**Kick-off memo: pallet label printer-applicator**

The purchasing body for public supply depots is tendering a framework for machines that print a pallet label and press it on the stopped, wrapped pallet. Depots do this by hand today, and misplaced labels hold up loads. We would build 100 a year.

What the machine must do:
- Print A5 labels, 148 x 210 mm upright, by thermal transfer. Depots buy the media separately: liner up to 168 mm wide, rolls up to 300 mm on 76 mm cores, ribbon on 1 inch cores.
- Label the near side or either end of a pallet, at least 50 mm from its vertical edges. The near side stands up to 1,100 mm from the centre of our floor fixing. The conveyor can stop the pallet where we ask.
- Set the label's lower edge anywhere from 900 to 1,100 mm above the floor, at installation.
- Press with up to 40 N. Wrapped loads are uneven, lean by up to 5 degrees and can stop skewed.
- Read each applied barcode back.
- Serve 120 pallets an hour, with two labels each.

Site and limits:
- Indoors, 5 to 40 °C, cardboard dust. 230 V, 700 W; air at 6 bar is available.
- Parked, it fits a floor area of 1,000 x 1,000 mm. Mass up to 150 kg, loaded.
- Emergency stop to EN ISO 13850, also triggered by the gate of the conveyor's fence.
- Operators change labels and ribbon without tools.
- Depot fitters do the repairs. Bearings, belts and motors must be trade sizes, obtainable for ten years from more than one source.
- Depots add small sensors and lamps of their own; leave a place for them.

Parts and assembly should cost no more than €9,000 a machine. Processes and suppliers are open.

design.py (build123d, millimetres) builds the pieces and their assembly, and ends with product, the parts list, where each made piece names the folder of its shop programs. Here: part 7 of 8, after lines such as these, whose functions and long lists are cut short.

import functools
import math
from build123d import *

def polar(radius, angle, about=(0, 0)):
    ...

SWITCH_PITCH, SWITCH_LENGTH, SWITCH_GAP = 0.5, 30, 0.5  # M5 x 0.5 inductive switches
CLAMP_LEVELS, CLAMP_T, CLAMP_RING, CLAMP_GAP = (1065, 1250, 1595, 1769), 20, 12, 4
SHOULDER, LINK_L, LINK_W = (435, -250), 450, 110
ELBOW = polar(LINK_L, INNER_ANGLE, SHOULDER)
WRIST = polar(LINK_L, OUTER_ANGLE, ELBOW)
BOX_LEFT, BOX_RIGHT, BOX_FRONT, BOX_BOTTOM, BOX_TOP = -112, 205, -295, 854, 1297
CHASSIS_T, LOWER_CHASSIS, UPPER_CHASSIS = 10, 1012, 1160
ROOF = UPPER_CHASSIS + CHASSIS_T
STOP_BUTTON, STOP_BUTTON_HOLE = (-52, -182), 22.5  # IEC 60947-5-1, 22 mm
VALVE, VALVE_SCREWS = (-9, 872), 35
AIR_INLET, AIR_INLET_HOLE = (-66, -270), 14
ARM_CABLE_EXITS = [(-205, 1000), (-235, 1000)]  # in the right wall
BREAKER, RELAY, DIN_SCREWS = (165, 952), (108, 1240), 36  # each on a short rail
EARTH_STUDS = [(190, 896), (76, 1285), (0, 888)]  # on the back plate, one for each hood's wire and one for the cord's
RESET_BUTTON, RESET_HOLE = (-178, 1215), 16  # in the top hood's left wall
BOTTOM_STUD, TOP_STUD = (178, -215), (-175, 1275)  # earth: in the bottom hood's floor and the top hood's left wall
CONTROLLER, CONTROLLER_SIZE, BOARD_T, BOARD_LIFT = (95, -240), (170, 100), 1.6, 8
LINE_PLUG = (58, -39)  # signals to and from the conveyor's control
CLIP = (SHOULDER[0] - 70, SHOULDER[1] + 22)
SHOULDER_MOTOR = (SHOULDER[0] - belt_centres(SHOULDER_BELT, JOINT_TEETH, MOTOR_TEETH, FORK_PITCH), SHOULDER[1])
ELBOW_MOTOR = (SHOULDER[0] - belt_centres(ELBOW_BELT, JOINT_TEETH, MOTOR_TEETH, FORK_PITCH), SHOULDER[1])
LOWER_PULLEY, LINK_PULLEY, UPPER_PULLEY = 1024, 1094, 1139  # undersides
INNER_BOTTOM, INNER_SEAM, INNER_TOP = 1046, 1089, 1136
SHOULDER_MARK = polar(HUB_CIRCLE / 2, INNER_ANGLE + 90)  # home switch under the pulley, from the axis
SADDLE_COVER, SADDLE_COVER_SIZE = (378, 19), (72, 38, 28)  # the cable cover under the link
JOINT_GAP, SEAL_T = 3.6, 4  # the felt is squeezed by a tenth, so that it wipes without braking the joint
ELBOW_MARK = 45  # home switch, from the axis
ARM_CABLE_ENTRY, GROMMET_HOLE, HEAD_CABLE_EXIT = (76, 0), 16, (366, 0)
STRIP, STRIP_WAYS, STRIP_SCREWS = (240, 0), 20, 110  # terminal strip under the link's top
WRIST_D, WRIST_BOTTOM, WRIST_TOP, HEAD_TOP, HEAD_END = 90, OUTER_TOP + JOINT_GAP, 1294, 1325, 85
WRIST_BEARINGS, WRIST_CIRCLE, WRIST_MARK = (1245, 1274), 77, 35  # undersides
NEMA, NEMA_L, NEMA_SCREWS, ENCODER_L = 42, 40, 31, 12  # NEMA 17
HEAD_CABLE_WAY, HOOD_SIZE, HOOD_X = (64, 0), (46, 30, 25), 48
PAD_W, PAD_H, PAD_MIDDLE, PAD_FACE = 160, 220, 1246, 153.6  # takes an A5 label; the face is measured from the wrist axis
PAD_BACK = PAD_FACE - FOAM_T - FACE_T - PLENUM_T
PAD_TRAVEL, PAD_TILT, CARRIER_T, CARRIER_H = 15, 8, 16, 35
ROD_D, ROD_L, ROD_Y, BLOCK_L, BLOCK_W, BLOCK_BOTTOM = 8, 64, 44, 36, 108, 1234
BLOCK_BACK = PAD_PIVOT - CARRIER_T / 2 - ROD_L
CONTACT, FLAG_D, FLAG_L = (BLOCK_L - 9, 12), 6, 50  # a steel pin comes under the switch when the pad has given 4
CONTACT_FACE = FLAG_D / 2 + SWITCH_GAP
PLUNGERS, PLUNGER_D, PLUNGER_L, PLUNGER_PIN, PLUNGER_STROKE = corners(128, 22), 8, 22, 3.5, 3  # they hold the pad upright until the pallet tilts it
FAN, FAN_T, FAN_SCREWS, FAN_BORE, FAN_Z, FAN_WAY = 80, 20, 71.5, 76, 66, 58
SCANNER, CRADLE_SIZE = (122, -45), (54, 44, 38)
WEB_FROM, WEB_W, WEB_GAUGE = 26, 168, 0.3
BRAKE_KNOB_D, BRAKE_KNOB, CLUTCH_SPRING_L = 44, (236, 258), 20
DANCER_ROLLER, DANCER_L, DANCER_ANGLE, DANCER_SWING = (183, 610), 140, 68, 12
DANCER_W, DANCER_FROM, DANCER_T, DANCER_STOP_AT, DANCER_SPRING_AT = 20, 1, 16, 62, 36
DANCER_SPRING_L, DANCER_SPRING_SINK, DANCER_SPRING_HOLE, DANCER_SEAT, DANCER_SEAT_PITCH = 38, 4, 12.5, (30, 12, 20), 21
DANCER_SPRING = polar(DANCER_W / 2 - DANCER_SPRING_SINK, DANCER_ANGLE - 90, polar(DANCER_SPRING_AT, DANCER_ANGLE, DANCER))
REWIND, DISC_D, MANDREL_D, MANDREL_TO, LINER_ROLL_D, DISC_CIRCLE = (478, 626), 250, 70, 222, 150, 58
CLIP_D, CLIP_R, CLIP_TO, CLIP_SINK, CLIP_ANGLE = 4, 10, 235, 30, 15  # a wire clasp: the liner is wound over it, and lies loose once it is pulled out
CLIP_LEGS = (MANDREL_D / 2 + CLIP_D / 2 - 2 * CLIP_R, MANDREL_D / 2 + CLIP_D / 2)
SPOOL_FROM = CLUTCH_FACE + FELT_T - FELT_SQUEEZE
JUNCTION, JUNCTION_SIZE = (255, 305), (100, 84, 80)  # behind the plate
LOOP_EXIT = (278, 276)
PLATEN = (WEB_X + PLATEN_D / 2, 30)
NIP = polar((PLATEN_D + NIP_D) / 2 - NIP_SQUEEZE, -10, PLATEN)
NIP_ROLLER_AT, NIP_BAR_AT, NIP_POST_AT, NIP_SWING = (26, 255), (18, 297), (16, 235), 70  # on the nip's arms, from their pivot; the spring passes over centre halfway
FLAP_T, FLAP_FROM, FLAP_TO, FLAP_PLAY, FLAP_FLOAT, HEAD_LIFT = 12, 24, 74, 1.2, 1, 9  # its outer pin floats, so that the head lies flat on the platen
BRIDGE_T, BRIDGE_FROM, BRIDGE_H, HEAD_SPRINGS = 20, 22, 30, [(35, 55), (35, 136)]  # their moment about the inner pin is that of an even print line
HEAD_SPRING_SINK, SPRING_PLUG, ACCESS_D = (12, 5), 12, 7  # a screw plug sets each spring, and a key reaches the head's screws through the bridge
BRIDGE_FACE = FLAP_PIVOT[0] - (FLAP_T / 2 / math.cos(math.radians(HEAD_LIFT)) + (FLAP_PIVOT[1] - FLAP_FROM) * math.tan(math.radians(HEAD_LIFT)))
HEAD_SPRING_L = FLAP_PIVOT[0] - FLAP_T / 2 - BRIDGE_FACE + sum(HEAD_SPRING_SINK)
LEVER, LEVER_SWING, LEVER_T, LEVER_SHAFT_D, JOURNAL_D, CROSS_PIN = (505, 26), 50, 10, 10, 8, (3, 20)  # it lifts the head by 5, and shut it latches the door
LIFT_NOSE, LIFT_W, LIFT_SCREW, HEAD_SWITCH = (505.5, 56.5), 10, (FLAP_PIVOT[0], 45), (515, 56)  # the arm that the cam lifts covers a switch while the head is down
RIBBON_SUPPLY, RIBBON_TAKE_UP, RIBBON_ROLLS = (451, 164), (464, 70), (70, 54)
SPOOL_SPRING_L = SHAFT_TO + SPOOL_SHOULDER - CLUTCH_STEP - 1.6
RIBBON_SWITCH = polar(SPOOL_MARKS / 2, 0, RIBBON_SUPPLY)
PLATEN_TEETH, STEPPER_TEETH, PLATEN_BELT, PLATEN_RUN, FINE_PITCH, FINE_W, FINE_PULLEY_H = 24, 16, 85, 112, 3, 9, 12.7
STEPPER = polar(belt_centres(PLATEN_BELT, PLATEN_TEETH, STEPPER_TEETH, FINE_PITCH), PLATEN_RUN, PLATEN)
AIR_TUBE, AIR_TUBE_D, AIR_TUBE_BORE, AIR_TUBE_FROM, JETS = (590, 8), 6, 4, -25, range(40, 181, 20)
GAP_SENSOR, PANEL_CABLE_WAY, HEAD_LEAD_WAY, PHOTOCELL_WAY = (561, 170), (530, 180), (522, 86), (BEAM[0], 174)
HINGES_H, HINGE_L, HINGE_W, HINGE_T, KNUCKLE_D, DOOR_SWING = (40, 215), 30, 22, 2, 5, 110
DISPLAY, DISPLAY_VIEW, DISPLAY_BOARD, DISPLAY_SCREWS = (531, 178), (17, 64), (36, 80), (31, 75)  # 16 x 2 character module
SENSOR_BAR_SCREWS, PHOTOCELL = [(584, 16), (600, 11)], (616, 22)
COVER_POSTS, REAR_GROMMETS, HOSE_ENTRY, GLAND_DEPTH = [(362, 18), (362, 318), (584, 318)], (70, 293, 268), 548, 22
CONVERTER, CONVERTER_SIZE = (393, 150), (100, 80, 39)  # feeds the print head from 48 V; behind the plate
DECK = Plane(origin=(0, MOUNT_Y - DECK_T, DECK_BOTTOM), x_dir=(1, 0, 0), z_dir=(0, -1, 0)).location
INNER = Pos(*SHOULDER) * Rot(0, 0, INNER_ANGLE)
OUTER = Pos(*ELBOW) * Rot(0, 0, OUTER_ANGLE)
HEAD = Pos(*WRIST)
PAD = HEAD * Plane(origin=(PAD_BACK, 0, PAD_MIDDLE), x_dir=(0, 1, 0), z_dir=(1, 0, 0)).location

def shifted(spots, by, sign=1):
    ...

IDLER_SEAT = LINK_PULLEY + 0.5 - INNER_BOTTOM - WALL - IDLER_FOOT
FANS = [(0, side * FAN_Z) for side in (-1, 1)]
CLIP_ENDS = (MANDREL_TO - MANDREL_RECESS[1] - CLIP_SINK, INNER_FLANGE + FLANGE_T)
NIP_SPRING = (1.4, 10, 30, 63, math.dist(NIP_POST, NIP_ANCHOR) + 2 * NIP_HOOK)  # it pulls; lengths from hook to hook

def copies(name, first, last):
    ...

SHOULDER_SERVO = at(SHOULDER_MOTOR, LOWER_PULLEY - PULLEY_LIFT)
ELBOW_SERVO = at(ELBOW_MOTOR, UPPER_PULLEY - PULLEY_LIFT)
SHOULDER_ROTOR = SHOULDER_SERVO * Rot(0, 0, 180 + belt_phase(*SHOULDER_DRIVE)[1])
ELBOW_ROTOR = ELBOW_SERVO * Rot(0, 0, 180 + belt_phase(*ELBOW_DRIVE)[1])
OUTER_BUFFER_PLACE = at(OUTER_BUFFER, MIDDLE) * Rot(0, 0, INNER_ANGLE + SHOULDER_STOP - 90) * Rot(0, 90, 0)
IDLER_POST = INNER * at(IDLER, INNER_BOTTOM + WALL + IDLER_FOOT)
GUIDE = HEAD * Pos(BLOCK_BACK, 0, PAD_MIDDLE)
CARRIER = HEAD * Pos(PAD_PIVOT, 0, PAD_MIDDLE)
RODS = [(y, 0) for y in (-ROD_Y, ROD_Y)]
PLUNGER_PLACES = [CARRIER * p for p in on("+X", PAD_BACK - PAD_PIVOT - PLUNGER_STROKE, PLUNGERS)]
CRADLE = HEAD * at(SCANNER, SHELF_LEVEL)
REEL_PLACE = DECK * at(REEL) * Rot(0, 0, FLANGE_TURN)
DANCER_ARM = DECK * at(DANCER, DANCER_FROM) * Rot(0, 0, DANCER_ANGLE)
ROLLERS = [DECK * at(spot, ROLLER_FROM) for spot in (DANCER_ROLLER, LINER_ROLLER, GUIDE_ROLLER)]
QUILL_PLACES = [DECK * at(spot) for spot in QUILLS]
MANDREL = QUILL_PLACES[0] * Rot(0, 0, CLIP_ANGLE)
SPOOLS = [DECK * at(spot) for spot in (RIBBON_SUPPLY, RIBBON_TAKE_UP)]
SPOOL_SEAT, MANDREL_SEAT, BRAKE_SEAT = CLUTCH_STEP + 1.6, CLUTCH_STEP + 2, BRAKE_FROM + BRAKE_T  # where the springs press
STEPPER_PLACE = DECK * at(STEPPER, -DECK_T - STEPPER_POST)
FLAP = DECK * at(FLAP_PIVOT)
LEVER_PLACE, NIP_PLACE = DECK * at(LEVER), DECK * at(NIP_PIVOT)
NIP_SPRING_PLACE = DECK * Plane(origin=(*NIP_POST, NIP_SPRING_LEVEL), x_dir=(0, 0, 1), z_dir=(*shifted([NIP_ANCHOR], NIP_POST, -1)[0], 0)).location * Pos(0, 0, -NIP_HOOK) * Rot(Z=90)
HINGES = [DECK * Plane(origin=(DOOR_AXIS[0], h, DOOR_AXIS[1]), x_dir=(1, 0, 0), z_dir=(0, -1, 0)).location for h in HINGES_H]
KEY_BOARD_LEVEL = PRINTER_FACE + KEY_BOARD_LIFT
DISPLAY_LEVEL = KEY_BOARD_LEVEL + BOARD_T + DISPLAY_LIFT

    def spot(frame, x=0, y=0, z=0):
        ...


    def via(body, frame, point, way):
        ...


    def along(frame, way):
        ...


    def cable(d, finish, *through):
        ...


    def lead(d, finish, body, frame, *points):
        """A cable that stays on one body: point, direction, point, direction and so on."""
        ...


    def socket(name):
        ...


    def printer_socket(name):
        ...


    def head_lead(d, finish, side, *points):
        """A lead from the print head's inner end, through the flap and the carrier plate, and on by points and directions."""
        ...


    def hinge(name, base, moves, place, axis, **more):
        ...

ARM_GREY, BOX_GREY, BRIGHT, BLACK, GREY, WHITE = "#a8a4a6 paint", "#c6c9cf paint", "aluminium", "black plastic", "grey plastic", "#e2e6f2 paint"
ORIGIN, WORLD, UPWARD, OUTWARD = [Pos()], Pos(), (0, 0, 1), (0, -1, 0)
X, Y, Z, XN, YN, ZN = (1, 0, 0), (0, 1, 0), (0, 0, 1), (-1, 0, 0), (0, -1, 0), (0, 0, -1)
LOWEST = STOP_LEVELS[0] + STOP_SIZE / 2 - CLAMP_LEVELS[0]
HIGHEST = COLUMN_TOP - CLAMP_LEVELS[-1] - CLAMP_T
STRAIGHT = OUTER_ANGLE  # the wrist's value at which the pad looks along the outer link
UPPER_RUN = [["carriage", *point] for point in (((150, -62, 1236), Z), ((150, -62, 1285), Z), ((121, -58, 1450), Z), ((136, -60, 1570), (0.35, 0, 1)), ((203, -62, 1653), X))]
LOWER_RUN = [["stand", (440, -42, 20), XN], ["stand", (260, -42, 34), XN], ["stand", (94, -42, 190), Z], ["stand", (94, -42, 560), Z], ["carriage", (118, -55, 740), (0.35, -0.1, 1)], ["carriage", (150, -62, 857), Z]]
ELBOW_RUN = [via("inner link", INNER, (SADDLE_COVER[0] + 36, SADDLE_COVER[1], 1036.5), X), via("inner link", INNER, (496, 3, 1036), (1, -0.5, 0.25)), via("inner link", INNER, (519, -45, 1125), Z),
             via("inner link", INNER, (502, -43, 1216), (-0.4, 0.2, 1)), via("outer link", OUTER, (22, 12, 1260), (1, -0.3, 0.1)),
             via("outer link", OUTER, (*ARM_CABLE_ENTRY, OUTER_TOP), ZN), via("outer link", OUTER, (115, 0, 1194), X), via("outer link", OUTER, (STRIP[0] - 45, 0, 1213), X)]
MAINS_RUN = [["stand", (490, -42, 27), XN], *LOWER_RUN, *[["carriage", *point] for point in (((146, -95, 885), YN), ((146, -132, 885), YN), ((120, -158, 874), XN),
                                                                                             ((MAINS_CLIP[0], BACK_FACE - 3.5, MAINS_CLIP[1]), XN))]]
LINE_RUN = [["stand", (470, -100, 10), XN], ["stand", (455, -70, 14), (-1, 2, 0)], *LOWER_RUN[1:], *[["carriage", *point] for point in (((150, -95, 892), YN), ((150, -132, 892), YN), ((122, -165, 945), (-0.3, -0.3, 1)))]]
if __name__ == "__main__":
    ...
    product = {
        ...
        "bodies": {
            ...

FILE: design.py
            "nip": ["Inner nip arm-1", "Outer nip arm-1", *copies("Nip pin", 1, 2), *copies("Bush 6", 3, 4), "Nip bar-1", *copies("Sunk screw M4x12", 5, 6), "Nut M4-1",
                "Cap screw M4x20-5"],
            "nip roller": ["Nip roller-1"],
            "head flap": ["Head flap-1", *copies("Flap pin", 1, 2), "Lift arm-1", "Sunk screw M4x20-6", "Print head-1", *copies("Cap screw M3x12", 3, 5)],
            "head lever": ["Lever shaft-1", "Lever cam-1", "Head lever-1", *copies("Cross pin", 1, 2)],
            "platen motor": ["Stepper shaft-1", "Stepper pulley-1", "Set screw M3x4-2"],
            "rewind": [*copies("Bearing 6001 inner ring", 1, 2), "Quill shaft-1", "Rewind motor shaft-1", "Set screw M4x5-1", "Quill collar-1", "Set screw M5x12-2",
                "Rewind felt-1", "Clutch spring-1", "Washer M10-9", "Mandrel screw-1"],
            "ribbon take-up": [*copies("Bearing 6001 inner ring", 3, 4), "Takeup shaft-1", "Ribbon motor shaft-1", "Set screw M4x5-2", "Quill collar-2", "Set screw M5x12-3",
                "Ribbon brake-2", "Spool spring-2", "Spool screw-2"],
            "dancer": [*copies("Bearing 6001 inner ring", 5, 6), "Dancer shaft-1", "Large washer M5-1", "Button screw M5x12-1", "Roller axle-1",
                *copies("Bearing 6901 inner ring", 1, 2), "Roller knob-1", "Button screw M6x25-1", "Dancer arm-1", "Sunk screw M6x30-1", "Set screw M5x6-1"],
            "ribbon supply": ["Ribbon spool-1", "Spool bush-1", "Spool bush-3", "Core spring-1", "Button screw M3x5-1", "Spool washer-1", "Ribbon roll-1"],
            "take-up spool": ["Ribbon spool-2", "Spool bush-2", "Spool bush-4", "Core spring-2", "Button screw M3x5-2", "Spool washer-2", "Used ribbon-1"],
            "mandrel": ["Mandrel-1", *copies("Mandrel bush", 1, 2), "Rewind disc-1", *copies("Button screw M4x12", 1, 3), "Mandrel washer-1", "Liner roll-1"],
            "liner clip": ["Liner clip-1"],
            "dancer roller": [*copies("Bearing 6901 outer ring", 1, 2), "Roller-1"],
            "liner roller": [*copies("Bearing 6901 outer ring", 3, 4), "Roller-2"],
            "guide roller": [*copies("Bearing 6901 outer ring", 5, 6), "Roller-3"],
            "reel": [*copies("Bearing 6004 outer ring", 1, 2), "Reel drum-1", *copies("Reel flange", 1, 2), *copies("Sunk screw M3x12", 19, 24), *copies("Core spring", 3, 6),
                *copies("Button screw M3x8", 11, 14), "Label roll-1", "Hub lock-1", "Thumb screw-1"],
            "door": ["Window-1", "Handle-1", *copies("Tapping screw", 3, 4), *copies("Swinging leaf", 1, 2), *copies("Button screw M3x8", 19, 22)],
        },
        # The stainless column is welded to its mild steel foot and gussets with 309L filler. Set screws, pivots and the screws of turning pieces get medium thread locker.
        "joins": [
            ["Column-1", "Foot-1", "weld"], ["Gusset-1", "Foot-1", "weld"], ["Gusset-2", "Foot-1", "weld"], ["Gusset-3", "Foot-1", "weld"],
            ["Gusset-4", "Foot-1", "weld"], ["Gusset-1", "Column-1", "weld"], ["Gusset-2", "Column-1", "weld"], ["Gusset-3", "Column-1", "weld"],
            ["Gusset-4", "Column-1", "weld"], ["Column cap-1", "Column-1", "weld"], ["Circuit breaker-1", "Din rail-1", "snap"],
            ["Link grommet-1", "Lower shell-1", "snap"], ["Bearing 7006 outer ring-1", "Shoulder hub-1", "press"],
            ["Bearing 7006 outer ring-2", "Shoulder hub-1", "press"], ["Bearing 6806 outer ring-1", "Elbow sleeve-1", "press"],
            ["Bearing 6806 outer ring-2", "Elbow sleeve-1", "press"], ["Bearing 6006 outer ring-1", "Lower shell-1", "press"], ["Key-1", "Elbow pin-1", "press"],
            ["Bearing 6002 outer ring-1", "Idler roller-1", "press"], ["Bearing 6002 outer ring-2", "Idler roller-1", "press"], ["Dowel-1", "Lower shell-1", "press"],
            ["Dowel-2", "Lower shell-1", "press"], ["Bearing 6006 outer ring-2", "Upper shell-1", "press"], ["Elbow seal-1", "Upper shell-1", "glue"],
            ["Key-2", "Elbow pin-1", "press"], ["Elbow plug-1", "Lower shell-1", "press"], ["Port plug-1", "Upper housing-1", "press"],
            ["Port plug-2", "Upper housing-1", "press"], ["Safety relay-1", "Din rail-2", "snap"], ["Main switch-1", "Bottom hood-1", "snap"],
            ["Sheet grommet-1", "Bottom hood-1", "snap"], ["Sheet grommet-2", "Bottom hood-1", "snap"], ["Link grommet-2", "Outer link-1", "snap"],
            ["Wrist seal-1", "Outer link-1", "glue"], ["Bearing 6810 outer ring-1", "Wrist drum-1", "press"], ["Bearing 6810 outer ring-2", "Wrist drum-1", "press"],
            ["Circlip-1", "Wrist post-1", "snap"], ["Port plug-3", "Guide block-1", "press"], ["Contact pin-1", "Pad carrier-1", "press"],
            ["Bush 6-1", "Carrier plate-1", "press"], ["Bush 6-2", "Carrier plate-1", "press"], ["Platen sleeve-1", "Platen shaft-1", "glue"],
            ["Bearing F688 inner ring-1", "Platen shaft-1", "press"], ["Bearing F688 inner ring-2", "Platen shaft-1", "press"], ["Flap pin-1", "Head flap-1", "press"],
            ["Flap pin-2", "Head flap-1", "press"], ["Air tube-1", "Carrier plate-1", "glue"], ["Dowel-8", "Air tube-1", "glue"],
            ["Air throttle-1", "Air tube-1", "press"], ["Bearing 6001 inner ring-1", "Quill shaft-1", "press"], ["Bearing 6001 outer ring-1", "Quill-1", "press"],
            ["Bearing 6001 outer ring-2", "Quill-1", "press"], ["Bearing 6001 inner ring-3", "Takeup shaft-1", "press"],
            ["Bearing 6001 outer ring-3", "Quill-2", "press"], ["Bearing 6001 outer ring-4", "Quill-2", "press"], ["Bearing 6001 outer ring-5", "Quill-3", "press"],
            ["Bearing 6001 outer ring-6", "Quill-3", "press"], ["Bearing 6901 inner ring-1", "Roller axle-1", "press"],
            ["Bearing 6901 outer ring-2", "Roller-1", "press"], ["Bearing 6901 inner ring-3", "Roller axle-2", "press"],
            ["Bearing 6901 outer ring-4", "Roller-2", "press"], ["Bearing 6901 inner ring-5", "Roller axle-3", "press"],
            ["Bearing 6901 outer ring-6", "Roller-3", "press"], ["Bearing 6004 inner ring-1", "Reel axle-1", "press"],
            ["Bearing 6004 outer ring-1", "Reel drum-1", "press"], ["Spare plug-1", "Face plate-1", "snap"], ["Plate grommet-1", "Carrier plate-1", "snap"],
            ["Sheet grommet-3", "Rear cover-1", "snap"], ["Sheet grommet-4", "Rear cover-1", "snap"], ["Sheet grommet-5", "Rear cover-1", "snap"],
            ["Sheet grommet-6", "Rear cover-1", "snap"], ["Panel key-1", "Key board-1", "solder"], ["Panel key-2", "Key board-1", "solder"],
            ["Panel key-3", "Key board-1", "solder"], ["Panel lamp-1", "Key board-1", "solder"], ["Bearing 6004 outer ring-2", "Reel drum-1", "press"],
            ["Ribbon brake-1", "Ribbon axle-1", "glue"], ["Ribbon brake-2", "Quill collar-2", "glue"], ["Rewind felt-1", "Quill collar-1", "glue"],
            ["Reel brake-1", "Brake disc-1", "glue"], ["Spool bush-1", "Ribbon spool-1", "press"], ["Spool bush-3", "Ribbon spool-1", "press"],
            ["Spool bush-2", "Ribbon spool-2", "press"], ["Spool bush-4", "Ribbon spool-2", "press"], ["Mandrel bush-1", "Mandrel-1", "press"],
            ["Mandrel bush-2", "Mandrel-1", "press"], ["Reel circlip-1", "Reel axle-1", "snap"], ["Cross pin-3", "Reel axle-1", "press"],
            ["Dowel-4", "Bridge-1", "press"], ["Dowel-5", "Bridge-1", "press"], ["Diamond pin-1", "Bridge-1", "press"], ["Diamond pin-2", "Bridge-1", "press"],
            ["Dowel-6", "Platen beam-1", "press"], ["Dowel-7", "Platen beam-1", "press"], ["Diamond pin-3", "Platen beam-1", "press"], ["Diamond pin-4", "Platen beam-1", "press"],
            ["Peel pin-1", "Peel bar-1", "press"], ["Peel pin-2", "Peel bar-1", "press"], ["Bush 8-1", "Carrier plate-1", "press"],
            ["Bush 8-2", "Head cheek-1", "press"], ["Bush 6-5", "Platen cheek-1", "press"], ["Nip pin-1", "Inner nip arm-1", "press"],
            ["Nip pin-2", "Outer nip arm-1", "press"], ["Bush 6-3", "Inner nip arm-1", "press"], ["Bush 6-4", "Outer nip arm-1", "press"],
            ["Cross pin-1", "Lever shaft-1", "press"], ["Cross pin-2", "Lever shaft-1", "press"], ["Ball bush-1", "Guide block-1", "glue"],
            ["Ball bush-2", "Guide block-1", "glue"], ["Ball bush-3", "Guide block-1", "glue"], ["Ball bush-4", "Guide block-1", "glue"],
            ["Pad foam-1", "Pad face-1", "glue"], ["Fork dowel-1", "Fork web-1", "press"], ["Fork dowel-2", "Fork web-1", "press"],
            ["Fork diamond pin-1", "Fork web-1", "press"], ["Fork diamond pin-2", "Fork web-1", "press"], ["Elbow stop pin-1", "Upper shell-1", "press"],
            ["Elbow stop sleeve-1", "Elbow stop pin-1", "press"], ["Dowel-3", "Wrist post-1", "press"], ["Wrist stop sleeve-1", "Dowel-3", "press"]
        ],
        "joints": [
            # The eight clamp nuts are drawn to 8 N m; they are slackened only once, when the machine is set up, with a hoist in the carrier plate's eye.
            {"name": "height", "type": "slide", "on": "stand", "moves": "carriage", "at": (0, 0, CLAMP_LEVELS[1]), "axis": UPWARD, "range": [LOWEST, HIGHEST], "holds_by": ["Strap-2", "Column-1"]},
            # The elbow opens before the shoulder or the wrist swings far, so that the pad clears the fork and the printer. Each of the three meets rubber just outside its range.
            hinge("shoulder", "carriage", "inner link", (*SHOULDER, INNER_SEAM), UPWARD, range=[-5, 175], after={"elbow": -70}),
            hinge("elbow", "inner link", "outer link", (*ELBOW, INNER_TOP), UPWARD, range=[-200, 0]),
            hinge("wrist", "outer link", "head", (*WRIST, WRIST_BOTTOM), UPWARD, range=[STRAIGHT - 110, STRAIGHT + 110], after={"elbow": -70}),
            # When the pad's contact switch closes, the wrist's current is dropped, so that the pad turns flat onto a skewed load.
            {"name": "pad travel", "type": "slide", "on": "head", "moves": "pad slide", "at": spot(GUIDE, BLOCK_L / 2), "axis": XN, "range": [0, PAD_TRAVEL]},
            hinge("pad tilt", "pad slide", "pad", spot(CARRIER), Y, range=[-PAD_TILT, PAD_TILT], after={"elbow": -70}, holds_by=["Plunger pin-1", "Plenum-1"]),
            *[{"name": f"plunger {k}", "type": "slide", "on": "pad slide", "moves": f"plunger {k}", "at": spot(place), "axis": XN, "range": [0, PLUNGER_STROKE]} for k, place in enumerate(PLUNGER_PLACES, 1)],
            *[hinge(name, "pad", name, spot(PAD, *fan, -FAN_T / 2), X) for name, fan in zip(("lower fan", "upper fan"), FANS)],
            hinge("shoulder motor", "carriage", "shoulder motor", spot(SHOULDER_SERVO), UPWARD),
            hinge("elbow motor", "carriage", "elbow motor", spot(ELBOW_SERVO), UPWARD),
            hinge("elbow sleeve", "carriage", "elbow sleeve", (*SHOULDER, UPPER_PULLEY), UPWARD),
            hinge("idler", "inner link", "idler", spot(IDLER_POST, z=IDLER_SEAT), UPWARD),
            hinge("reel", "carriage", "reel", spot(REEL_PLACE, z=WEB_FROM), OUTWARD, holds_by=["Reel brake-1", "Reel drum-1"]),
            hinge("dancer", "carriage", "dancer", spot(DANCER_ARM), Y, range=[0, DANCER_SWING]),
            *[hinge(name, base, name, spot(place), OUTWARD) for name, base, place in zip(("dancer roller", "liner roller", "guide roller"), ("dancer", "carriage", "carriage"), ROLLERS)],
            hinge("rewind", "carriage", "rewind", spot(QUILL_PLACES[0]), OUTWARD),
            hinge("mandrel", "rewind", "mandrel", spot(MANDREL, z=SPOOL_FROM), OUTWARD, holds_by=["Rewind felt-1", "Mandrel-1"]),
            {"name": "liner clip", "type": "slide", "on": "mandrel", "moves": "liner clip", "at": spot(MANDREL, CLIP_LEGS[0], 0, CLIP_ENDS[0] + CLIP_SINK), "axis": OUTWARD,
             "range": [0, MANDREL_TO - CLIP_ENDS[1]], "comes_out": True, "holds_by": ["Liner clip-1", "Mandrel-1"]},
            hinge("ribbon supply", "carriage", "ribbon supply", spot(SPOOLS[0], z=SPOOL_FROM), OUTWARD, holds_by=["Ribbon brake-1", "Ribbon spool-1"]),
            hinge("ribbon take-up", "carriage", "ribbon take-up", spot(SPOOLS[1]), Y),
            hinge("take-up spool", "ribbon take-up", "take-up spool", spot(SPOOLS[1], z=SPOOL_FROM), Y, holds_by=["Ribbon brake-2", "Ribbon spool-2"]),
            hinge("platen", "carriage", "platen", spot(DECK, *PLATEN), OUTWARD),
            hinge("platen motor", "carriage", "platen motor", spot(STEPPER_PLACE), OUTWARD),
            hinge("nip", "carriage", "nip", spot(NIP_PLACE), OUTWARD, range=[0, NIP_SWING]),
            hinge("nip roller", "nip", "nip roller", spot(DECK, *NIP), OUTWARD),
            hinge("head lift", "carriage", "head flap", spot(FLAP), Y, range=[0, HEAD_LIFT]),
            hinge("head lever", "carriage", "head lever", spot(LEVER_PLACE), Y, range=[0, LEVER_SWING], holds_by="hand"),
            hinge("door", "carriage", "door", spot(HINGES[0]), ZN, range=[0, DOOR_SWING], after={"head lever": LEVER_SWING}, holds_by="hand"),
        ],
        "stops": [
            {"joint": "height", "at": LOWEST, "between": ["Saddle-1", "Stop block-1"]}, {"joint": "height", "at": HIGHEST, "between": ["Saddle-4", "Column cap-1"]},
            {"joint": "pad travel", "at": 0, "between": ["Large washer M4-1", "Ball bush-1"]}, {"joint": "pad travel", "at": PAD_TRAVEL, "between": ["Pad carrier-1", "Pad buffer-1"]},
            *[{"joint": "pad tilt", "at": side * PAD_TILT, "between": ["Plenum-1", "Pad carrier-1"]} for side in (-1, 1)],
            {"joint": "dancer", "at": 0, "between": ["Dancer arm-1", "Cap screw M6x10-1"]}, {"joint": "dancer", "at": DANCER_SWING, "between": ["Dancer arm-1", "Cap screw M6x10-2"]},
            {"joint": "liner clip", "at": 0, "between": ["Liner clip-1", "Rewind disc-1"]},
            {"joint": "head lift", "at": HEAD_LIFT, "between": ["Head flap-1", "Bridge-1"]},
            *[{"joint": "head lever", "at": end, "between": ["Lever cam-1", "Cap screw M4x10-5"]} for end in (0, LEVER_SWING)],
            {"joint": "nip", "at": 0, "between": ["Nip roller-1", "Platen sleeve-1"]}, {"joint": "nip", "at": NIP_SWING, "between": ["Inner nip arm-1", "Cap screw M4x10-6"]},
            {"joint": "door", "at": 0, "between": ["Window-1", "Cheek-1"]}, {"joint": "door", "at": DOOR_SWING, "between": ["Swinging leaf-1", "Fixed leaf-1"]},
        ],
        "followers": [
            {"joint": "head lift", "between": ["Lift arm-1", "Lever cam-1"], "toward": -1},
            *[{"joint": f"plunger {k}", "between": [f"Plunger pin-{k}", "Plenum-1"], "toward": -1} for k in range(1, len(PLUNGERS) + 1)],
        ],
        "couples": [
            {"follows": "shoulder motor", "drive": "shoulder", "between": ["Motor pulley-1", "Shoulder pulley-1"], "belt": "Shoulder belt-1"},
            {"follows": "elbow sleeve", "drive": "elbow", "between": ["Sleeve pulley-1", "Elbow pulley-1"], "belt": "Link belt-1"},  # the sleeve turns by the shoulder's angle too
            {"follows": "elbow motor", "drive": "elbow sleeve", "between": ["Motor pulley-2", "Upper pulley-1"], "belt": "Elbow belt-1"},
            {"follows": "platen motor", "drive": "platen", "between": ["Stepper pulley-1", "Platen pulley-1"], "belt": "Platen belt-1"},
            {"follows": "nip roller", "drive": "platen", "between": ["Nip roller-1", "Platen sleeve-1"], "friction": True},
        ],
        "springs": [
            *[{"copy": f"Pad spring-{k + 1}", "from": ["head", spot(GUIDE, BLOCK_L, y)], "to": ["pad slide", spot(CARRIER, -CARRIER_T / 2, y)]} for k, (y, _) in enumerate(RODS)],
            *[{"copy": f"Head spring-{k + 1}", "from": ["carriage", spot(DECK, BRIDGE_FACE - HEAD_SPRING_SINK[0], h, w)], "to": ["head flap", spot(DECK, BRIDGE_FACE - HEAD_SPRING_SINK[0] + HEAD_SPRING_L, h, w)]}
              for k, (h, w) in enumerate(HEAD_SPRINGS)],
            {"copy": "Nip spring-1", "from": ["nip", spot(NIP_SPRING_PLACE)], "to": ["carriage", spot(NIP_SPRING_PLACE, z=NIP_SPRING[-1])]},
            {"copy": "Spool spring-1", "from": ["ribbon supply", spot(SPOOLS[0], z=SPOOL_SEAT)], "to": ["carriage", spot(SPOOLS[0], z=SPOOL_SEAT + SPOOL_SPRING_L)]},
            {"copy": "Spool spring-2", "from": ["take-up spool", spot(SPOOLS[1], z=SPOOL_SEAT)], "to": ["ribbon take-up", spot(SPOOLS[1], z=SPOOL_SEAT + SPOOL_SPRING_L)]},
            {"copy": "Clutch spring-1", "from": ["mandrel", spot(MANDREL, z=MANDREL_SEAT)], "to": ["rewind", spot(MANDREL, z=MANDREL_SEAT + CLUTCH_SPRING_L)]},
            {"copy": "Dancer spring-1", "from": ["dancer", spot(DECK, *DANCER_SPRING, DANCER_FROM + DANCER_T / 2)],
             "to": ["carriage", spot(DECK, *polar(DANCER_SPRING_L, DANCER_ANGLE - 90, DANCER_SPRING), DANCER_FROM + DANCER_T / 2)]},
        ],
        "bends": [["Web-1", "Roller-1"], ["Web-1", "Roller axle-1"]],
        # Gearbox and belt give 86 to 1. The servo drives' current limits hold shoulder and elbow to these torques.
        "drives": [
            {"joint": "shoulder", "by": ["Servo case-1", "Servo shaft-1"], "rated": 17, "peak": 40, "speed": 90},
            {"joint": "elbow", "by": ["Servo case-2", "Servo shaft-2"], "rated": 16, "peak": 20, "speed": 120, "with": "shoulder"},
            {"joint": "wrist", "by": ["Wrist motor case-1", "Wrist motor shaft-1"], "rated": 2, "peak": 3, "speed": 180},
            {"joint": "platen", "by": ["Stepper case-1", "Stepper shaft-1"], "rated": 0.5, "peak": 0.75, "speed": 1150},
            {"joint": "rewind", "by": ["Rewind motor case-1", "Rewind motor shaft-1"], "rated": 1.5, "peak": 3, "speed": 600},
            {"joint": "ribbon take-up", "by": ["Ribbon motor case-1", "Ribbon motor shaft-1"], "rated": 0.5, "peak": 1, "speed": 1500},
            *[{"joint": name, "by": [f"Fan frame-{k + 1}", f"Fan rotor-{k + 1}"], "rated": 0.008, "peak": 0.012, "speed": 30000} for k, name in enumerate(("lower fan", "upper fan"))],
        ],
        "tools": [{"on": "Pad foam-1", "at": spot(HEAD, PAD_FACE, 0, PAD_MIDDLE), "payload_kg": 0.01}],
        # Supply: 230 V mains comes in by the lower conduit, under a cord grip, and through the main switch and a C6 breaker to both supplies. Its earth core is the longest, and has a stud of its own, as each hood's wire has.
        # 48 V, 10.5 A: the two servo drives, each with one hybrid cable (power and encoder) to its motor and a CAN cable to the controller board; and, through the upper conduit and the junction box,
        # the converter that feeds the print head with 24 V and up to 25 A by a lead of its own. The arm stands still while a label is printed.
        # 24 V, 6.5 A: the controller board, the safety relay and, through the upper conduit and the junction box, the printer board; each board makes its own 5 V and 3.3 V.
        # The stop button and, through the line plug, the gate of the conveyor's fence each open both channels of the safety relay (stop category 1). Its instant contacts take the supply off the valve and
        # the small motors, and tell the controller, which brakes the arm under power within 10 degrees. After 0.5 s its two delayed contacts each open one safe-torque-off input of both drives,
        # by yellow leads that pass no board. The reset button closes the relay again.
        # Controller board: valve output, shoulder home input and the line's signals (apply, parked, RS-232) by their own leads; by the arm cable the wrist's stepper driver and encoder inputs,
        # the elbow and wrist home inputs and, on through the head cable, the fan output, the pad's contact input and the scanner's RS-232 line.
        # Printer board: the platen's stepper driver, the ribbon motor's output, the rewind motor's output (by the loop and the junction box), the print head's data, the converter's remote off,
        # key board and display, gap sensor, head and ribbon switches.
        # No axis bears weight, so none has a holding brake. Air, 6 bar: inlet, valve, blue hose, throttle and the jets that blow the label onto the pad.
        "cables": [
            # conduits and hoses
            cable(40, BLACK, *UPPER_RUN), cable(40, BLACK, *LOWER_RUN),
            lead(6, "blue plastic", "carriage", WORLD, (*AIR_INLET, 862), Z, (-42, -278, 915), X, (-17, -284.5, 884), ZN),
            lead(6, "blue plastic", "carriage", WORLD, (VALVE[0], -284.5, 862), ZN, (85, -240, 755), (1, 0.5, 0), (205, -205, 835), (0.5, 0.2, 1), (222, -170, 940), (0, 0.4, 1), (216, -70, 1030), (-0.3, 1, 1), (168, -22, 1150), Z,
                 (119, -24, 1450), Z, (140, -20, 1640), (0.4, 0, 1),
                 (290, -10, 1745), X, (480, -45, 1772), X, (HOSE_ENTRY, -93, 1700), ZN, (HOSE_ENTRY, -93, 1680), ZN, (575, 10, 1440), ZN, (AIR_TUBE[0], -45, 1366), YN, (AIR_TUBE[0], -86, 1366), YN),
            # mains
            cable(8, GREY, *MAINS_RUN, ["carriage", (-25, -186, 872), (-1, -0.6, 0)], ["carriage", (-88, -235, 928), XN]),
            cable(3, "green and yellow plastic", *MAINS_RUN, *[["carriage", *point] for point in (((-30, -190, 864), XN), ((-92, -160, 864), Y), ((-40, -132, 861), X), ((EARTH_STUDS[2][0], -126, EARTH_STUDS[2][1] - 19), Z))]),
            lead(3, "green and yellow plastic", "carriage", WORLD, (BOTTOM_STUD[0], BOTTOM_STUD[1] + 19, 858.6), Y, (192, -150, 861), Y, (EARTH_STUDS[0][0], -126, EARTH_STUDS[0][1] - 19), Z),
            lead(3, "green and yellow plastic", "carriage", WORLD, (BOX_LEFT + 4.6, TOP_STUD[0], TOP_STUD[1] - 19), ZN, (-60, -210, 1240), X, (40, -175, 1250), X, (EARTH_STUDS[1][0], -126, EARTH_STUDS[1][1] - 19), Z),
            lead(7, GREY, "carriage", WORLD, (-88, -235, 942), X, (0, -200, 925), X, (130, -204, 921), X, (BREAKER[0], -177, 921), Y),
            lead(6, GREY, "carriage", WORLD, (156, -177, 980), YN, (136, -200, 974), XN, (119, -143, 973.5), Y),
            lead(6, GREY, "carriage", WORLD, (174, -177, 984), YN, (140, -207, 985), XN, (110, -190, 1020), Z, (90, -176, 1165), Z, (70, -172, 1204), XN, (48.5, -142, 1203.5), Y),
            # drives
            lead(6, "red plastic", "carriage", WORLD, (119, -143, 935.5), YN, (86, -180, 965), Z, (85, -190, 1040), Z, (80, -165, 1073), Y),
            lead(6, "red plastic", "carriage", WORLD, (119, -143, 926), YN, (60, -172, 940), XN, (-48, -186, 1012), Z, (-70, -165, 1073), Y),
            lead(7, "orange plastic", "carriage", WORLD, (110, -165, 1073), YN, (100, -198, 1020), ZN, (106, -182, 930), ZN, (SHOULDER_MOTOR[0], -216.5, 890), YN),
            lead(7, "orange plastic", "carriage", WORLD, (-40, -165, 1073), YN, (-34, -192, 1025), ZN, (-42, -172, 975), (0.3, 0, -1), (ELBOW_MOTOR[0], -182, 975), Z, (ELBOW_MOTOR[0], -216.5, 1000), YN),
            lead(5, GREY, "carriage", WORLD, *socket("shoulder drive"), (107, -186, 1203), Y, (106, -174, 1160), ZN, (136, -190, 1100), ZN, (140, -165, 1073), Y),
            lead(5, GREY, "carriage", WORLD, *socket("elbow drive"), (20, -186, 1212), XN, (-32, -186, 1165), ZN, (-12, -192, 1100), ZN, (-10, -165, 1073), Y),
            # 24 V, stop circuit and valve
            lead(5, "red plastic", "carriage", WORLD, (48.5, -142, 1241.5), YN, (32, -185, 1225), (-0.2, -0.6, -1), socket("supply")[0], ZN),
            lead(5, GREY, "carriage", WORLD, (*STOP_BUTTON, 1250), ZN, (-20, -185, 1228), X, (70, -195, 1272), X, (RELAY[0], -167, 1274), Y),
            lead(5, GREY, "carriage", WORLD, (RELAY[0], -167, 1208), YN, (80, -196, 1222), XN, socket("relay")[0], ZN),
            lead(3, GREY, "carriage", WORLD, (BOX_LEFT + 33, *RESET_BUTTON), X, (-20, -196, 1222), X, (68, -202, 1266), X, (RELAY[0] - 6, -167, 1274), Y),
            lead(4, "yellow plastic", "carriage", WORLD, (RELAY[0] - 6, -167, 1202), YN, (92, -172, 1165), ZN, (146, -196, 1100), ZN, (147, -165, 1073), Y),
            lead(4, "yellow plastic", "carriage", WORLD, (RELAY[0] - 6, -167, 1214), YN, (20, -178, 1200), XN, (-36, -176, 1165), ZN, (-4, -198, 1100), ZN, (-3, -165, 1073), Y),
            cable(6, "red plastic", *[["carriage", *point] for point in (((119, -143, 945), YN), ((92, -170, 985), Z), ((88, -176, 1165), Z), ((140, -165, 1204), (1, 0.6, 0)), ((146, -95, 1204), Y))],
                  *UPPER_RUN, via("carriage", DECK, (JUNCTION[0] - 7, 288, -34), X)),
            lead(4, BLACK, "carriage", WORLD, *socket("valve"), (20, -194, 1222), XN, (-50, -194, 1165), ZN, (-44, -197, 1015), ZN, (-10, -203, 950), (1, 0, -1), (42, -250, 900), YN, (42, -275.5, 878), YN),
            cable(10, GREY, ["carriage", *socket("printer")], ["carriage", (156, -172, 1216), Y], ["carriage", (150, -95, 1208), Y], *UPPER_RUN, via("carriage", DECK, (JUNCTION[0] - 7, 295, -34), X)),
            # line signals and gate
            cable(6, GREY, *LINE_RUN, *[["carriage", *point] for point in (((106, -176, 1020), Z), ((100, -182, 1175), Z), ((104, -184, 1200), Z), ((130, -235, 1245), (0.5, -1, 0)),
                                                                           ((*shifted([LINE_PLUG], CONTROLLER)[0], ROOF + BOARD_LIFT + BOARD_T), ZN))]),
            cable(4, GREY, *LINE_RUN, *[["carriage", *point] for point in (((96, -172, 1020), Z), ((110, -184, 1175), Z), ((RELAY[0] + 6, -167, 1208), Y))]),
            # arm
            cable(11, BLACK, ["carriage", *socket("arm")], ["carriage", (118, -200, 1235), XN], ["carriage", (97, -180, 1165), ZN], ["carriage", (96, -184, 1020), ZN], ["carriage", (150, -200, 975), X],
                  ["carriage", (BOX_RIGHT, *ARM_CABLE_EXITS[0]), X], ["carriage", (CLIP[0], CLIP[1] - 14, LOWER_CHASSIS - 7), X], via("inner link", INNER, (15, 25, 978), (1, 0.4, -0.2)),
                  via("inner link", INNER, (190, 40, 1000), (1, 0, 0.15)), via("inner link", INNER, (SADDLE_COVER[0] - 36, SADDLE_COVER[1], 1036.5), X), *ELBOW_RUN),
            lead(3, BLACK, "carriage", WORLD, *socket("home"), (88, -186, 1200), Y, (104, -196, 1160), ZN, (108, -178, 1015), ZN, (170, -232, 992), X, (BOX_RIGHT, *ARM_CABLE_EXITS[1]), X,
                 (300, -262, 1000), X, (378, -270, 950), (1, 0, -1), (372, -276, 938), XN, (318, -272, 990), (-0.6, 0, 1), (345, -266, 1003), X, (440, -285, 972), X, (*shifted([SHOULDER_MARK], SHOULDER)[0], 993.5), Z),

            cable(3, BLACK, via("inner link", INNER, (LINK_L - ELBOW_MARK, 0, INNER_TOP + JOINT_GAP - SWITCH_GAP - SWITCH_LENGTH), ZN), via("inner link", INNER, (*SADDLE_COVER, 1062), ZN), via("inner link", INNER, (*SADDLE_COVER, 1047), ZN), *ELBOW_RUN),
            lead(6, BLACK, "outer link", OUTER, (STRIP[0] + 45, -6, 1213), X, (380, -10, 1200), X, (LINK_L - NEMA / 2, 0, 1204), X),
            lead(3, BLACK, "outer link", OUTER, (STRIP[0] + 45, 7, 1213), X, (395, 5, 1200), X, (LINK_L - WRIST_MARK, 0, 1213.5), Z),
            cable(7, GREY, via("outer link", OUTER, (STRIP[0] + 45, 1, 1213), X), via("outer link", OUTER, (335, 0, 1200), X), via("outer link", OUTER, (*HEAD_CABLE_EXIT, 1232), Z),
                  ["outer link", (350, -302.4, 1241), XN], ["outer link", (287, -280, 1292), Z], via("head", HEAD, (-55, -8, 1340), (1, 0.2, 0)), via("head", HEAD, (30, 0, 1341), X),
                  via("head", HEAD, (*HEAD_CABLE_WAY, 1320), ZN), via("head", HEAD, (*HEAD_CABLE_WAY, 1290), ZN)),
            *[cable(2.5, BLACK, via("head", HEAD, (*HEAD_CABLE_WAY, 1290), ZN), via("head", HEAD, (90, -10, 1284), X), via("pad", HEAD, (104, -62, z + 6), YN), via("pad", HEAD, (PAD_BACK - FAN_T / 2, -FAN / 2, z), Y)) for z in (1290, 1200)],
            cable(4, BLACK, via("head", HEAD, (*HEAD_CABLE_WAY, 1290), ZN), via("head", HEAD, (94, -16, 1270), ZN), via("head", HEAD, (94, -22, 1230), ZN), via("pad", HEAD, (82, -32, 1190), (-0.3, -0.3, -1)), via("pad", HEAD, (72, -45, 1140), ZN),
                  via("pad", CRADLE, (-CRADLE_SIZE[0] / 2, 0, -27), X), via("pad", CRADLE, (-3.5, 0, -27), X)),
            lead(3, BLACK, "head", GUIDE, (*CONTACT, CONTACT_FACE + SWITCH_LENGTH), Z, (HEAD_CABLE_WAY[0] - BLOCK_BACK + 3, 3, 44), (-1, -0.6, 0)),
            # printer
            lead(11, BLACK, "carriage", DECK, (JUNCTION[0] + 7, 290, -34), X, (*LOOP_EXIT, -20), Z, (*LOOP_EXIT, 3), Z, (266, 232, 42), (-0.4, -1, 0), (237, 118, 5), (0, -1, -0.3), (298, 52, -30), X, (349, REAR_GROMMETS[0], -32), X, (385, 85, -68), (1, 1, -0.4), (400, 150, -72), Y,
                 *printer_socket("link")),
            lead(9, BLACK, "carriage", DECK, (JUNCTION[0] + 7, REAR_GROMMETS[1], -32), X, (355, REAR_GROMMETS[1], -32), X, (392, 250, -62), YN, *printer_socket("supply")),
            lead(6, BLACK, "carriage", DECK, (JUNCTION[0] + 7, 329, -32), X, (328, 329, -32), X, (343, 348, -34), Y, (400, 440, -60), (0.5, 1, -0.5), (REWIND[0], 560, -145), Y, (REWIND[0], REWIND[1] - 17.8, -145), Y),
            lead(5, BLACK, "carriage", DECK, (JUNCTION[0] + 7, 284, -34), X, (JUNCTION[0] + 30, 260, -32), YN, (300, 243, -32), X, (328, 252, -32), (1, 0.8, 0), (349, REAR_GROMMETS[2], -32), X,
                 (372, 235, -45), YN, (CONVERTER[0] - 19, CONVERTER[1] + 41, -38), Z),
            lead(3, GREY, "carriage", DECK, (CONVERTER[0], CONVERTER[1] + 41, -38), ZN, (425, 250, -66), Y, *printer_socket("converter")),
            lead(3, BLACK, "carriage", DECK, (*HEAD_SWITCH, FLAP_PLAY - SWITCH_GAP - SWITCH_LENGTH), ZN, (500, 130, -62), Y, (440, 250, -72), Y, *printer_socket("head switch")),
            lead(3, BLACK, "carriage", DECK, (*RIBBON_SWITCH, SPOOL_FROM - SWITCH_GAP - SWITCH_LENGTH), ZN, (448, 250, -60), Y, *printer_socket("ribbon switch")),
            lead(5, BLACK, "carriage", DECK, (*polar(NEMA / 2, PLATEN_RUN, STEPPER), -75), Y, (480, 190, -70), (-1, 1, 0), *printer_socket("platen")),
            lead(5, BLACK, "carriage", DECK, (RIBBON_TAKE_UP[0], RIBBON_TAKE_UP[1] + 17.8, -145), Y, (440, 195, -85), (0, 1, 0.6), *printer_socket("ribbon")),
            head_lead(3, GREY, 3, (512, 110, -45), Y, (508, 180, -55), Y, *printer_socket("head")),
            head_lead(6, "red plastic", -1.5, (495, 115, -45), (-1, 1, 0), (440, 180, -62), (-1, 0.5, 0), (CONVERTER[0] + 19, CONVERTER[1] + 41, -38), Z),
            lead(6, GREY, "carriage", DECK, (*PANEL_CABLE_WAY, KEY_BOARD_LEVEL), ZN, (*PANEL_CABLE_WAY, -12), ZN, (500, 200, -52), XN, *printer_socket("panel")),
            lead(2, GREY, "carriage", DECK, (DISPLAY[0], DISPLAY[1] - 36, KEY_BOARD_LEVEL + BOARD_T), Z, (DISPLAY[0], DISPLAY[1] - 36, DISPLAY_LEVEL), Z),
            lead(3, BLACK, "carriage", DECK, (*GAP_SENSOR, 45), Z, (548, 175, 60), XN, (535, 180, 20), ZN, (535, 180, -12), ZN, (530, 200, -40), Y, *printer_socket("gap")),
            lead(4, BLACK, "carriage", DECK, (PHOTOCELL[0], PHOTOCELL[1] + 16, 226), Y, (594, 110, 210), Y, (586, 168, 212), Y, (*PHOTOCELL_WAY, 195), ZN, (*PHOTOCELL_WAY, -12), ZN, (560, 200, -50), (-1, 1, 0),
                 *printer_socket("photocell")),
        ],
        "order": [
            {"put": ["Foot-1"]},
            {"put": ["Column-1"], "from": [0, 0, 1], "travel": 60},
            {"put": [*copies("Gusset", 1, 4)], "from": [0, 0, 1], "travel": 60},
            {"put": ["Column cap-1"], "from": [0, 0, 1], "travel": 60},
            {"put": ["Stop block-1", "Stop block-2"], "from": [0.6947, -0.7193, 0], "travel": 60},
            {"put": ["Cap screw M6x30-1", "Cap screw M6x30-2"], "from": [0.6947, -0.7193, 0], "travel": 42},
            {"put": ["Mains plug-1"], "from": [0, 0, 1], "travel": 60},
            {"put": ["Line plug-1"], "from": [0, 0, 1], "travel": 60},
            {"put": [*copies("Saddle", 1, 4)], "from": [1, 0, 0], "travel": 120},
            {"put": [*copies("Stud", 1, 8)], "from": [-1, 0, 0], "travel": 60},
            {"put": [*copies("Strap", 1, 4)], "from": [-1, 0, 0], "travel": 130},
            {"put": [*copies("Washer M10", 1, 8)], "from": [-1, 0, 0], "travel": 90},
            {"put": [*copies("Nut M10", 1, 8)], "from": [-1, 0, 0], "travel": 90},
            {"put": ["Tie bar-1"], "from": [0, -1, 0], "travel": 60},
            {"put": ["Cap screw M6x35-1", "Cap screw M6x35-2"], "from": [0, 0, -1], "travel": 47},
            {"put": ["Cap screw M6x35-3", "Cap screw M6x35-4"], "from": [0, 0, 1], "travel": 47},
            {"group": "back", "steps": [
                {"put": ["Back plate-1"]},
                {"put": ["Supply 48 V-1"], "from": [0, -1, 0], "travel": 60},
                {"put": [*copies("Button screw M4x8", 1, 4)], "from": [0, -1, 0], "travel": 45},
                {"put": ["Conduit elbow-1"], "from": [0, 1, 0], "travel": 60},
                {"put": ["Conduit nut-1"], "from": [0, -1, 0], "travel": 60},
                {"put": ["Din rail-1"], "from": [0, -1, 0], "travel": 60},
                {"put": ["Button screw M4x8-5", "Button screw M4x8-6"], "from": [0, -1, 0], "travel": 20},
                {"put": ["Circuit breaker-1"], "from": [0, -1, 0], "travel": 60},
                {"put": ["Earth lock washer-1", "Earth lock washer-2"], "from": [0, -1, 0], "travel": 60},
                {"put": ["Earth lug-1", "Earth lug-2"], "from": [0, -1, 0], "travel": 60},
                {"put": ["Cap screw M5x8-1", "Cap screw M5x8-2"], "from": [0, -1, 0], "travel": 20},
                {"put": ["Mains clip-1"], "from": [0, -1, 0], "travel": 60},
                {"put": ["Button screw M4x16-1", "Button screw M4x16-2"], "from": [0, -1, 0], "travel": 28},
            ]},
            {"put": ["@back"], "from": [0, -1, 0], "travel": 150},
            {"put": [*copies("Sunk screw M8x25", 1, 4)], "from": [0, -1, 0], "travel": 37},
            {"put": ["Servo drive-1", "Servo drive-2"], "from": [0, -1, 0], "travel": 60},
            {"put": [*copies("Cap screw M4x10", 1, 4)], "from": [0, -1, 0], "travel": 22},
            {"group": "lower fork", "steps": [
                {"put": ["Lower chassis-1"]},
                {"put": [*copies("Motor post", 1, 4)], "from": [0, 0, 1], "travel": 60},
                {"put": [*copies("Sunk screw M5x20", 8, 11)], "from": [0, 0, -1], "travel": 32},
                {"group": "shoulder gearmotor", "steps": [
                    {"put": ["Servo case-1", "Servo shaft-1"]},
                    {"put": ["Motor plate-1"], "from": [0, 0, 1], "travel": 60},
                    {"put": [*copies("Sunk screw M5x16", 1, 4)], "from": [0, 0, 1], "travel": 28},
                    {"put": ["Motor pulley-1"], "from": [0, 0, 1], "travel": 60},
                    {"put": ["Set screw M4x6-1"], "from": along(SHOULDER_ROTOR, X), "travel": 18},
                ]},
                {"put": ["@shoulder gearmotor"], "from": [0, 0, -1], "travel": 60},
                {"put": [*copies("Washer M5", 1, 4)], "from": [0, 0, -1], "travel": 20},
                {"put": [*copies("Cap screw M5x16", 1, 4)], "from": [0, 0, -1], "travel": 28},
                {"put": ["Shoulder belt-1"], "in_place": "wound"},  # endless: it is laid slack round the motor's pulley and the spindle's bore before its housing covers it
                {"put": ["Lower housing-1"], "from": [0, 0, 1], "travel": 60},
                {"group": "fork web", "steps": [
                    {"put": ["Fork web-1"]},
                    {"put": ["Fork dowel-1", "Fork diamond pin-1"], "from": [0, 0, -1], "travel": 20},  # each diamond pin's lands stand across the line to its dowel
                    {"put": ["Fork dowel-2", "Fork diamond pin-2"], "from": [0, 0, 1], "travel": 20},
                    {"put": ["Stop arm-1"], "from": [0, 1, 0], "travel": 40},
                    {"put": ["Sunk screw M6x25-1", "Sunk screw M6x25-2"], "from": [0, -1, 0], "travel": 37},
                    {"put": ["Shoulder buffer-1"], "from": [0, -1, 0], "travel": 60},
                    {"put": ["Shoulder buffer-2"], "from": along(OUTER_BUFFER_PLACE, Z), "travel": 30},
                ]},
                {"put": ["@fork web"], "from": [0, 0, 1], "travel": 60},
                {"put": [*copies("Sunk screw M5x20", 1, 3)], "from": [0, 0, -1], "travel": 32},
                {"put": [*copies("Sunk screw M5x45", 1, 3)], "from": [0, 0, -1], "travel": 57},
                {"put": ["Side plate-1"], "from": [0, 0, 1], "travel": 60},
                {"put": ["Sunk screw M4x20-1", "Sunk screw M4x20-2"], "from": [0, 0, -1], "travel": 32},
                {"put": ["Pillar-1"], "from": [0, 0, 1], "travel": 60},
                {"put": ["Sunk screw M5x20-4"], "from": [0, 0, -1], "travel": 32},
                {"put": ["Inductive switch-1"], "from": [0, 0, -1], "travel": 60},
                {"put": ["Switch nut-1"], "from": [0, 0, -1], "travel": 30},
                {"put": ["Cable clip-1"], "from": [0, 0, -1], "travel": 60},
                {"put": ["Button screw M4x10-1"], "from": [0, 0, -1], "travel": 22},
            ]},
            {"put": ["@lower fork"], "from": [0, -1, 0], "travel": 220},
            {"put": [*copies("Sunk screw M5x20", 5, 7)], "from": [0, 1, 0], "travel": 32},
            {"group": "inner link", "steps": [  # it is built on its spindle, which lines up bearings, spacers and sleeve before the belt pulls on them
                {"put": ["Spindle-1"]},
                {"group": "lower shell", "steps": [
                    {"put": ["Lower shell-1"]},
                    {"put": ["Link grommet-1"], "from": [0, 0, 1], "travel": 60},
                    {"put": ["Shoulder hub-1"], "from": [0, 0, 1], "travel": 60},
                    {"put": ["Bearing 7006 inner ring-1", "Bearing 7006 outer ring-1"], "from": [0, 0, -1], "travel": 60},
                    {"put": ["Hub spacer-1"], "from": [0, 0, 1], "travel": 70},
                    {"put": ["Bearing 7006 inner ring-2", "Bearing 7006 outer ring-2"], "from": [0, 0, 1], "travel": 60},
                    {"put": ["Shoulder pulley-1"], "from": [0, 0, -1], "travel": 60},
                    {"put": [*copies("Cap screw M5x20", 1, 6)], "from": [0, 0, 1], "travel": 32},
                ]},
                {"put": ["@lower shell"], "from": [0, 0, 1], "travel": 160},
                {"put": ["Shoulder spacer-1"], "from": [0, 0, 1], "travel": 90},
                {"group": "sleeve", "steps": [
                    {"put": ["Elbow sleeve-1"]},
                    {"put": ["Bearing 6806 inner ring-1", "Bearing 6806 outer ring-1"], "from": [0, 0, -1], "travel": 60},
                    {"put": ["Sleeve spacer-1"], "from": [0, 0, 1], "travel": 60},
                    {"put": ["Bearing 6806 inner ring-2", "Bearing 6806 outer ring-2"], "from": [0, 0, 1], "travel": 60},
                    {"put": ["Sleeve pulley-1"], "from": [0, 0, -1], "travel": 60},
                    {"put": [*copies("Cap screw M4x25", 1, 4)], "from": [0, 0, -1], "travel": 37},
                ]},
                {"put": ["@sleeve"], "from": [0, 0, 1], "travel": 90},
                {"put": ["Shim ring-1"], "from": [0, 0, 1], "travel": 60},
                {"put": ["Locknut-2"], "from": [0, 0, 1], "travel": 60},
                {"put": ["Bearing 6006 inner ring-1", "Bearing 6006 outer ring-1"], "from": [0, 0, -1], "travel": 60},
                {"put": ["Elbow pin-1"], "from": [0, 0, -1], "travel": 140},
                {"put": ["Long elbow spacer-1"], "from": [0, 0, 1], "travel": 120},
                {"put": ["Key-1"], "from": [0.6018, 0.7986, 0], "travel": 20},
                {"put": ["Elbow pulley-1"], "from": [0, 0, 1], "travel": 90},
                {"put": ["Short elbow spacer-1"], "from": [0, 0, 1], "travel": 70},
                {"put": ["Idler post-1"], "from": [0, 0, 1], "travel": 60},
                {"put": ["Washer M6-1"], "from": [0, 0, -1], "travel": 20},
                {"put": ["Cap screw M6x20-1"], "from": [0, 0, -1], "travel": 40},
                {"group": "idler", "steps": [
                    {"put": ["Idler roller-1"]},
                    {"put": ["Bearing 6002 inner ring-1", "Bearing 6002 outer ring-1"], "from": [0, 0, -1], "travel": 60},
                    {"put": ["Bearing 6002 inner ring-2", "Bearing 6002 outer ring-2"], "from": [0, 0, 1], "travel": 60},
                ]},
                {"put": ["@idler"], "from": [0, 0, 1], "travel": 40},
                {"put": ["Large washer M6-1"], "from": [0, 0, 1], "travel": 60},
                {"put": ["Button screw M6x12-1"], "from": [0, 0, 1], "travel": 24},
                {"put": ["Link belt-1"], "in_place": "wound"},  # endless: it is laid over the pulleys before the idler is pushed home
                {"put": ["Dowel-1", "Dowel-2"], "from": [0, 0, 1], "travel": 60},
                {"group": "upper shell", "steps": [
                    {"put": ["Upper shell-1"]},
                    {"put": ["Inductive switch-2"], "from": [0, 0, 1], "travel": 60},
                    {"put": ["Switch nut-2"], "from": [0, 0, -1], "travel": 60},
                    {"put": ["Elbow stop pin-1"], "from": [0, 0, 1], "travel": 30},
                    {"put": ["Elbow stop sleeve-1"], "from": [0, 0, 1], "travel": 30},
                ]},
                {"put": ["@upper shell"], "from": [0, 0, 1], "travel": 100},
                {"put": [*copies("Cap screw M4x30", 1, 6)], "from": [0, 0, -1], "travel": 70},
                {"put": ["Bearing 6006 inner ring-2", "Bearing 6006 outer ring-2"], "from": [0, 0, 1], "travel": 60},
                {"put": ["Elbow seal-1"], "from": [0, 0, 1], "travel": 60},
                {"put": ["Key-2"], "from": [0.6018, 0.7986, 0], "travel": 20},
                {"put": ["Elbow drum-1"], "from": [0, 0, 1], "travel": 60},
                {"put": ["Locknut-1"], "from": [0, 0, 1], "travel": 60},
                {"put": ["Elbow plug-1"], "from": [0, 0, -1], "travel": 60},
                {"put": ["Cable cover-1"], "from": [0, 0, -1], "travel": 60},
                {"put": ["Cap screw M4x12-1", "Cap screw M4x12-2"], "from": [0, 0, -1], "travel": 45},
            ]},
            {"put": ["@inner link"], "from": [0, 0, 1], "travel": 200},
            {"put": ["Spindle cap-1"], "from": [0, 0, -1], "travel": 60},
            {"put": ["Sunk screw M8x25-5"], "from": [0, 0, -1], "travel": 37},
            {"put": ["Upper housing-1"], "from": [0, 0, 1], "travel": 60},
            {"put": ["Upper pulley-1"], "from": [0, 0, 1], "travel": 60},
            {"put": [*copies("Cap screw M4x25", 5, 8)], "from": [0, 0, 1], "travel": 37},
            {"group": "elbow gearmotor", "steps": [
                {"put": ["Servo case-2", "Servo shaft-2"]},
                {"put": ["Motor plate-2"], "from": [0, 0, 1], "travel": 60},
                {"put": [*copies("Sunk screw M5x16", 5, 8)], "from": [0, 0, 1], "travel": 28},
                {"put": ["Motor pulley-2"], "from": [0, 0, 1], "travel": 60},
                {"put": ["Set screw M4x6-2"], "from": along(ELBOW_ROTOR, X), "travel": 18},
            ]},
            {"put": ["@elbow gearmotor"], "from": [0, 0, 1], "travel": 200},
            {"put": [*copies("Washer M5", 5, 8)], "from": [0, 0, 1], "travel": 20},
            {"put": [*copies("Cap screw M5x16", 5, 8)], "from": [0, 0, 1], "travel": 28},
            {"put": ["Elbow belt-1"], "in_place": "wound"},  # endless: it is laid over both pulleys while its housing is open
            {"put": ["Upper chassis-1"], "from": [0, 0, 1], "travel": 200},
            {"put": [*copies("Sunk screw M5x20", 12, 15)], "from": [0, 0, 1], "travel": 32},
            {"put": [*copies("Sunk screw M5x45", 4, 6)], "from": [0, 0, 1], "travel": 57},
            {"put": ["Sunk screw M4x20-3", "Sunk screw M4x20-4"], "from": [0, 0, 1], "travel": 32},
            {"put": [*copies("Sunk screw M5x20", 16, 18)], "from": [0, 1, 0], "travel": 32},
            {"put": ["Spindle cap-2"], "from": [0, 0, 1], "travel": 60},
            {"put": ["Sunk screw M8x25-6"], "from": [0, 0, 1], "travel": 37},
            {"put": ["Port plug-1", "Port plug-2"], "from": [0, -1, 0], "travel": 20},
            {"put": ["Earth lock washer-3"], "from": [0, -1, 0], "travel": 60},
            {"put": ["Earth lug-3"], "from": [0, -1, 0], "travel": 60},
            {"put": ["Cap screw M5x8-3"], "from": [0, -1, 0], "travel": 20},
            {"put": ["Conduit elbow-2"], "from": [0, 1, 0], "travel": 60},
            {"put": ["Conduit nut-2"], "from": [0, -1, 0], "travel": 60},
            {"put": ["Supply 24 V-1"], "from": [0, -1, 0], "travel": 60},
            {"put": [*copies("Button screw M4x8", 7, 10)], "from": [0, -1, 0], "travel": 45},
            {"put": ["Din rail-2"], "from": [0, -1, 0], "travel": 60},
            {"put": ["Button screw M4x8-11", "Button screw M4x8-12"], "from": [0, -1, 0], "travel": 20},
            {"put": ["Safety relay-1"], "from": [0, -1, 0], "travel": 60},
            {"put": [*copies("Board spacer", 1, 5)], "from": [0, 0, 1], "travel": 60},
            {"put": ["Controller board-1"], "from": [0, 0, 1], "travel": 60},
            {"put": [*copies("Cap screw M3x16", 1, 5)], "from": [0, 0, 1], "travel": 28},
            {"put": ["Middle cover-1"], "from": [-0.7071, -0.7071, 0], "travel": 40},
            {"put": ["Button screw M4x8-13", "Button screw M4x8-14"], "from": [0, -1, 0], "travel": 20},
            {"put": ["Button screw M4x8-15", "Button screw M4x8-16"], "from": [-1, 0, 0], "travel": 20},
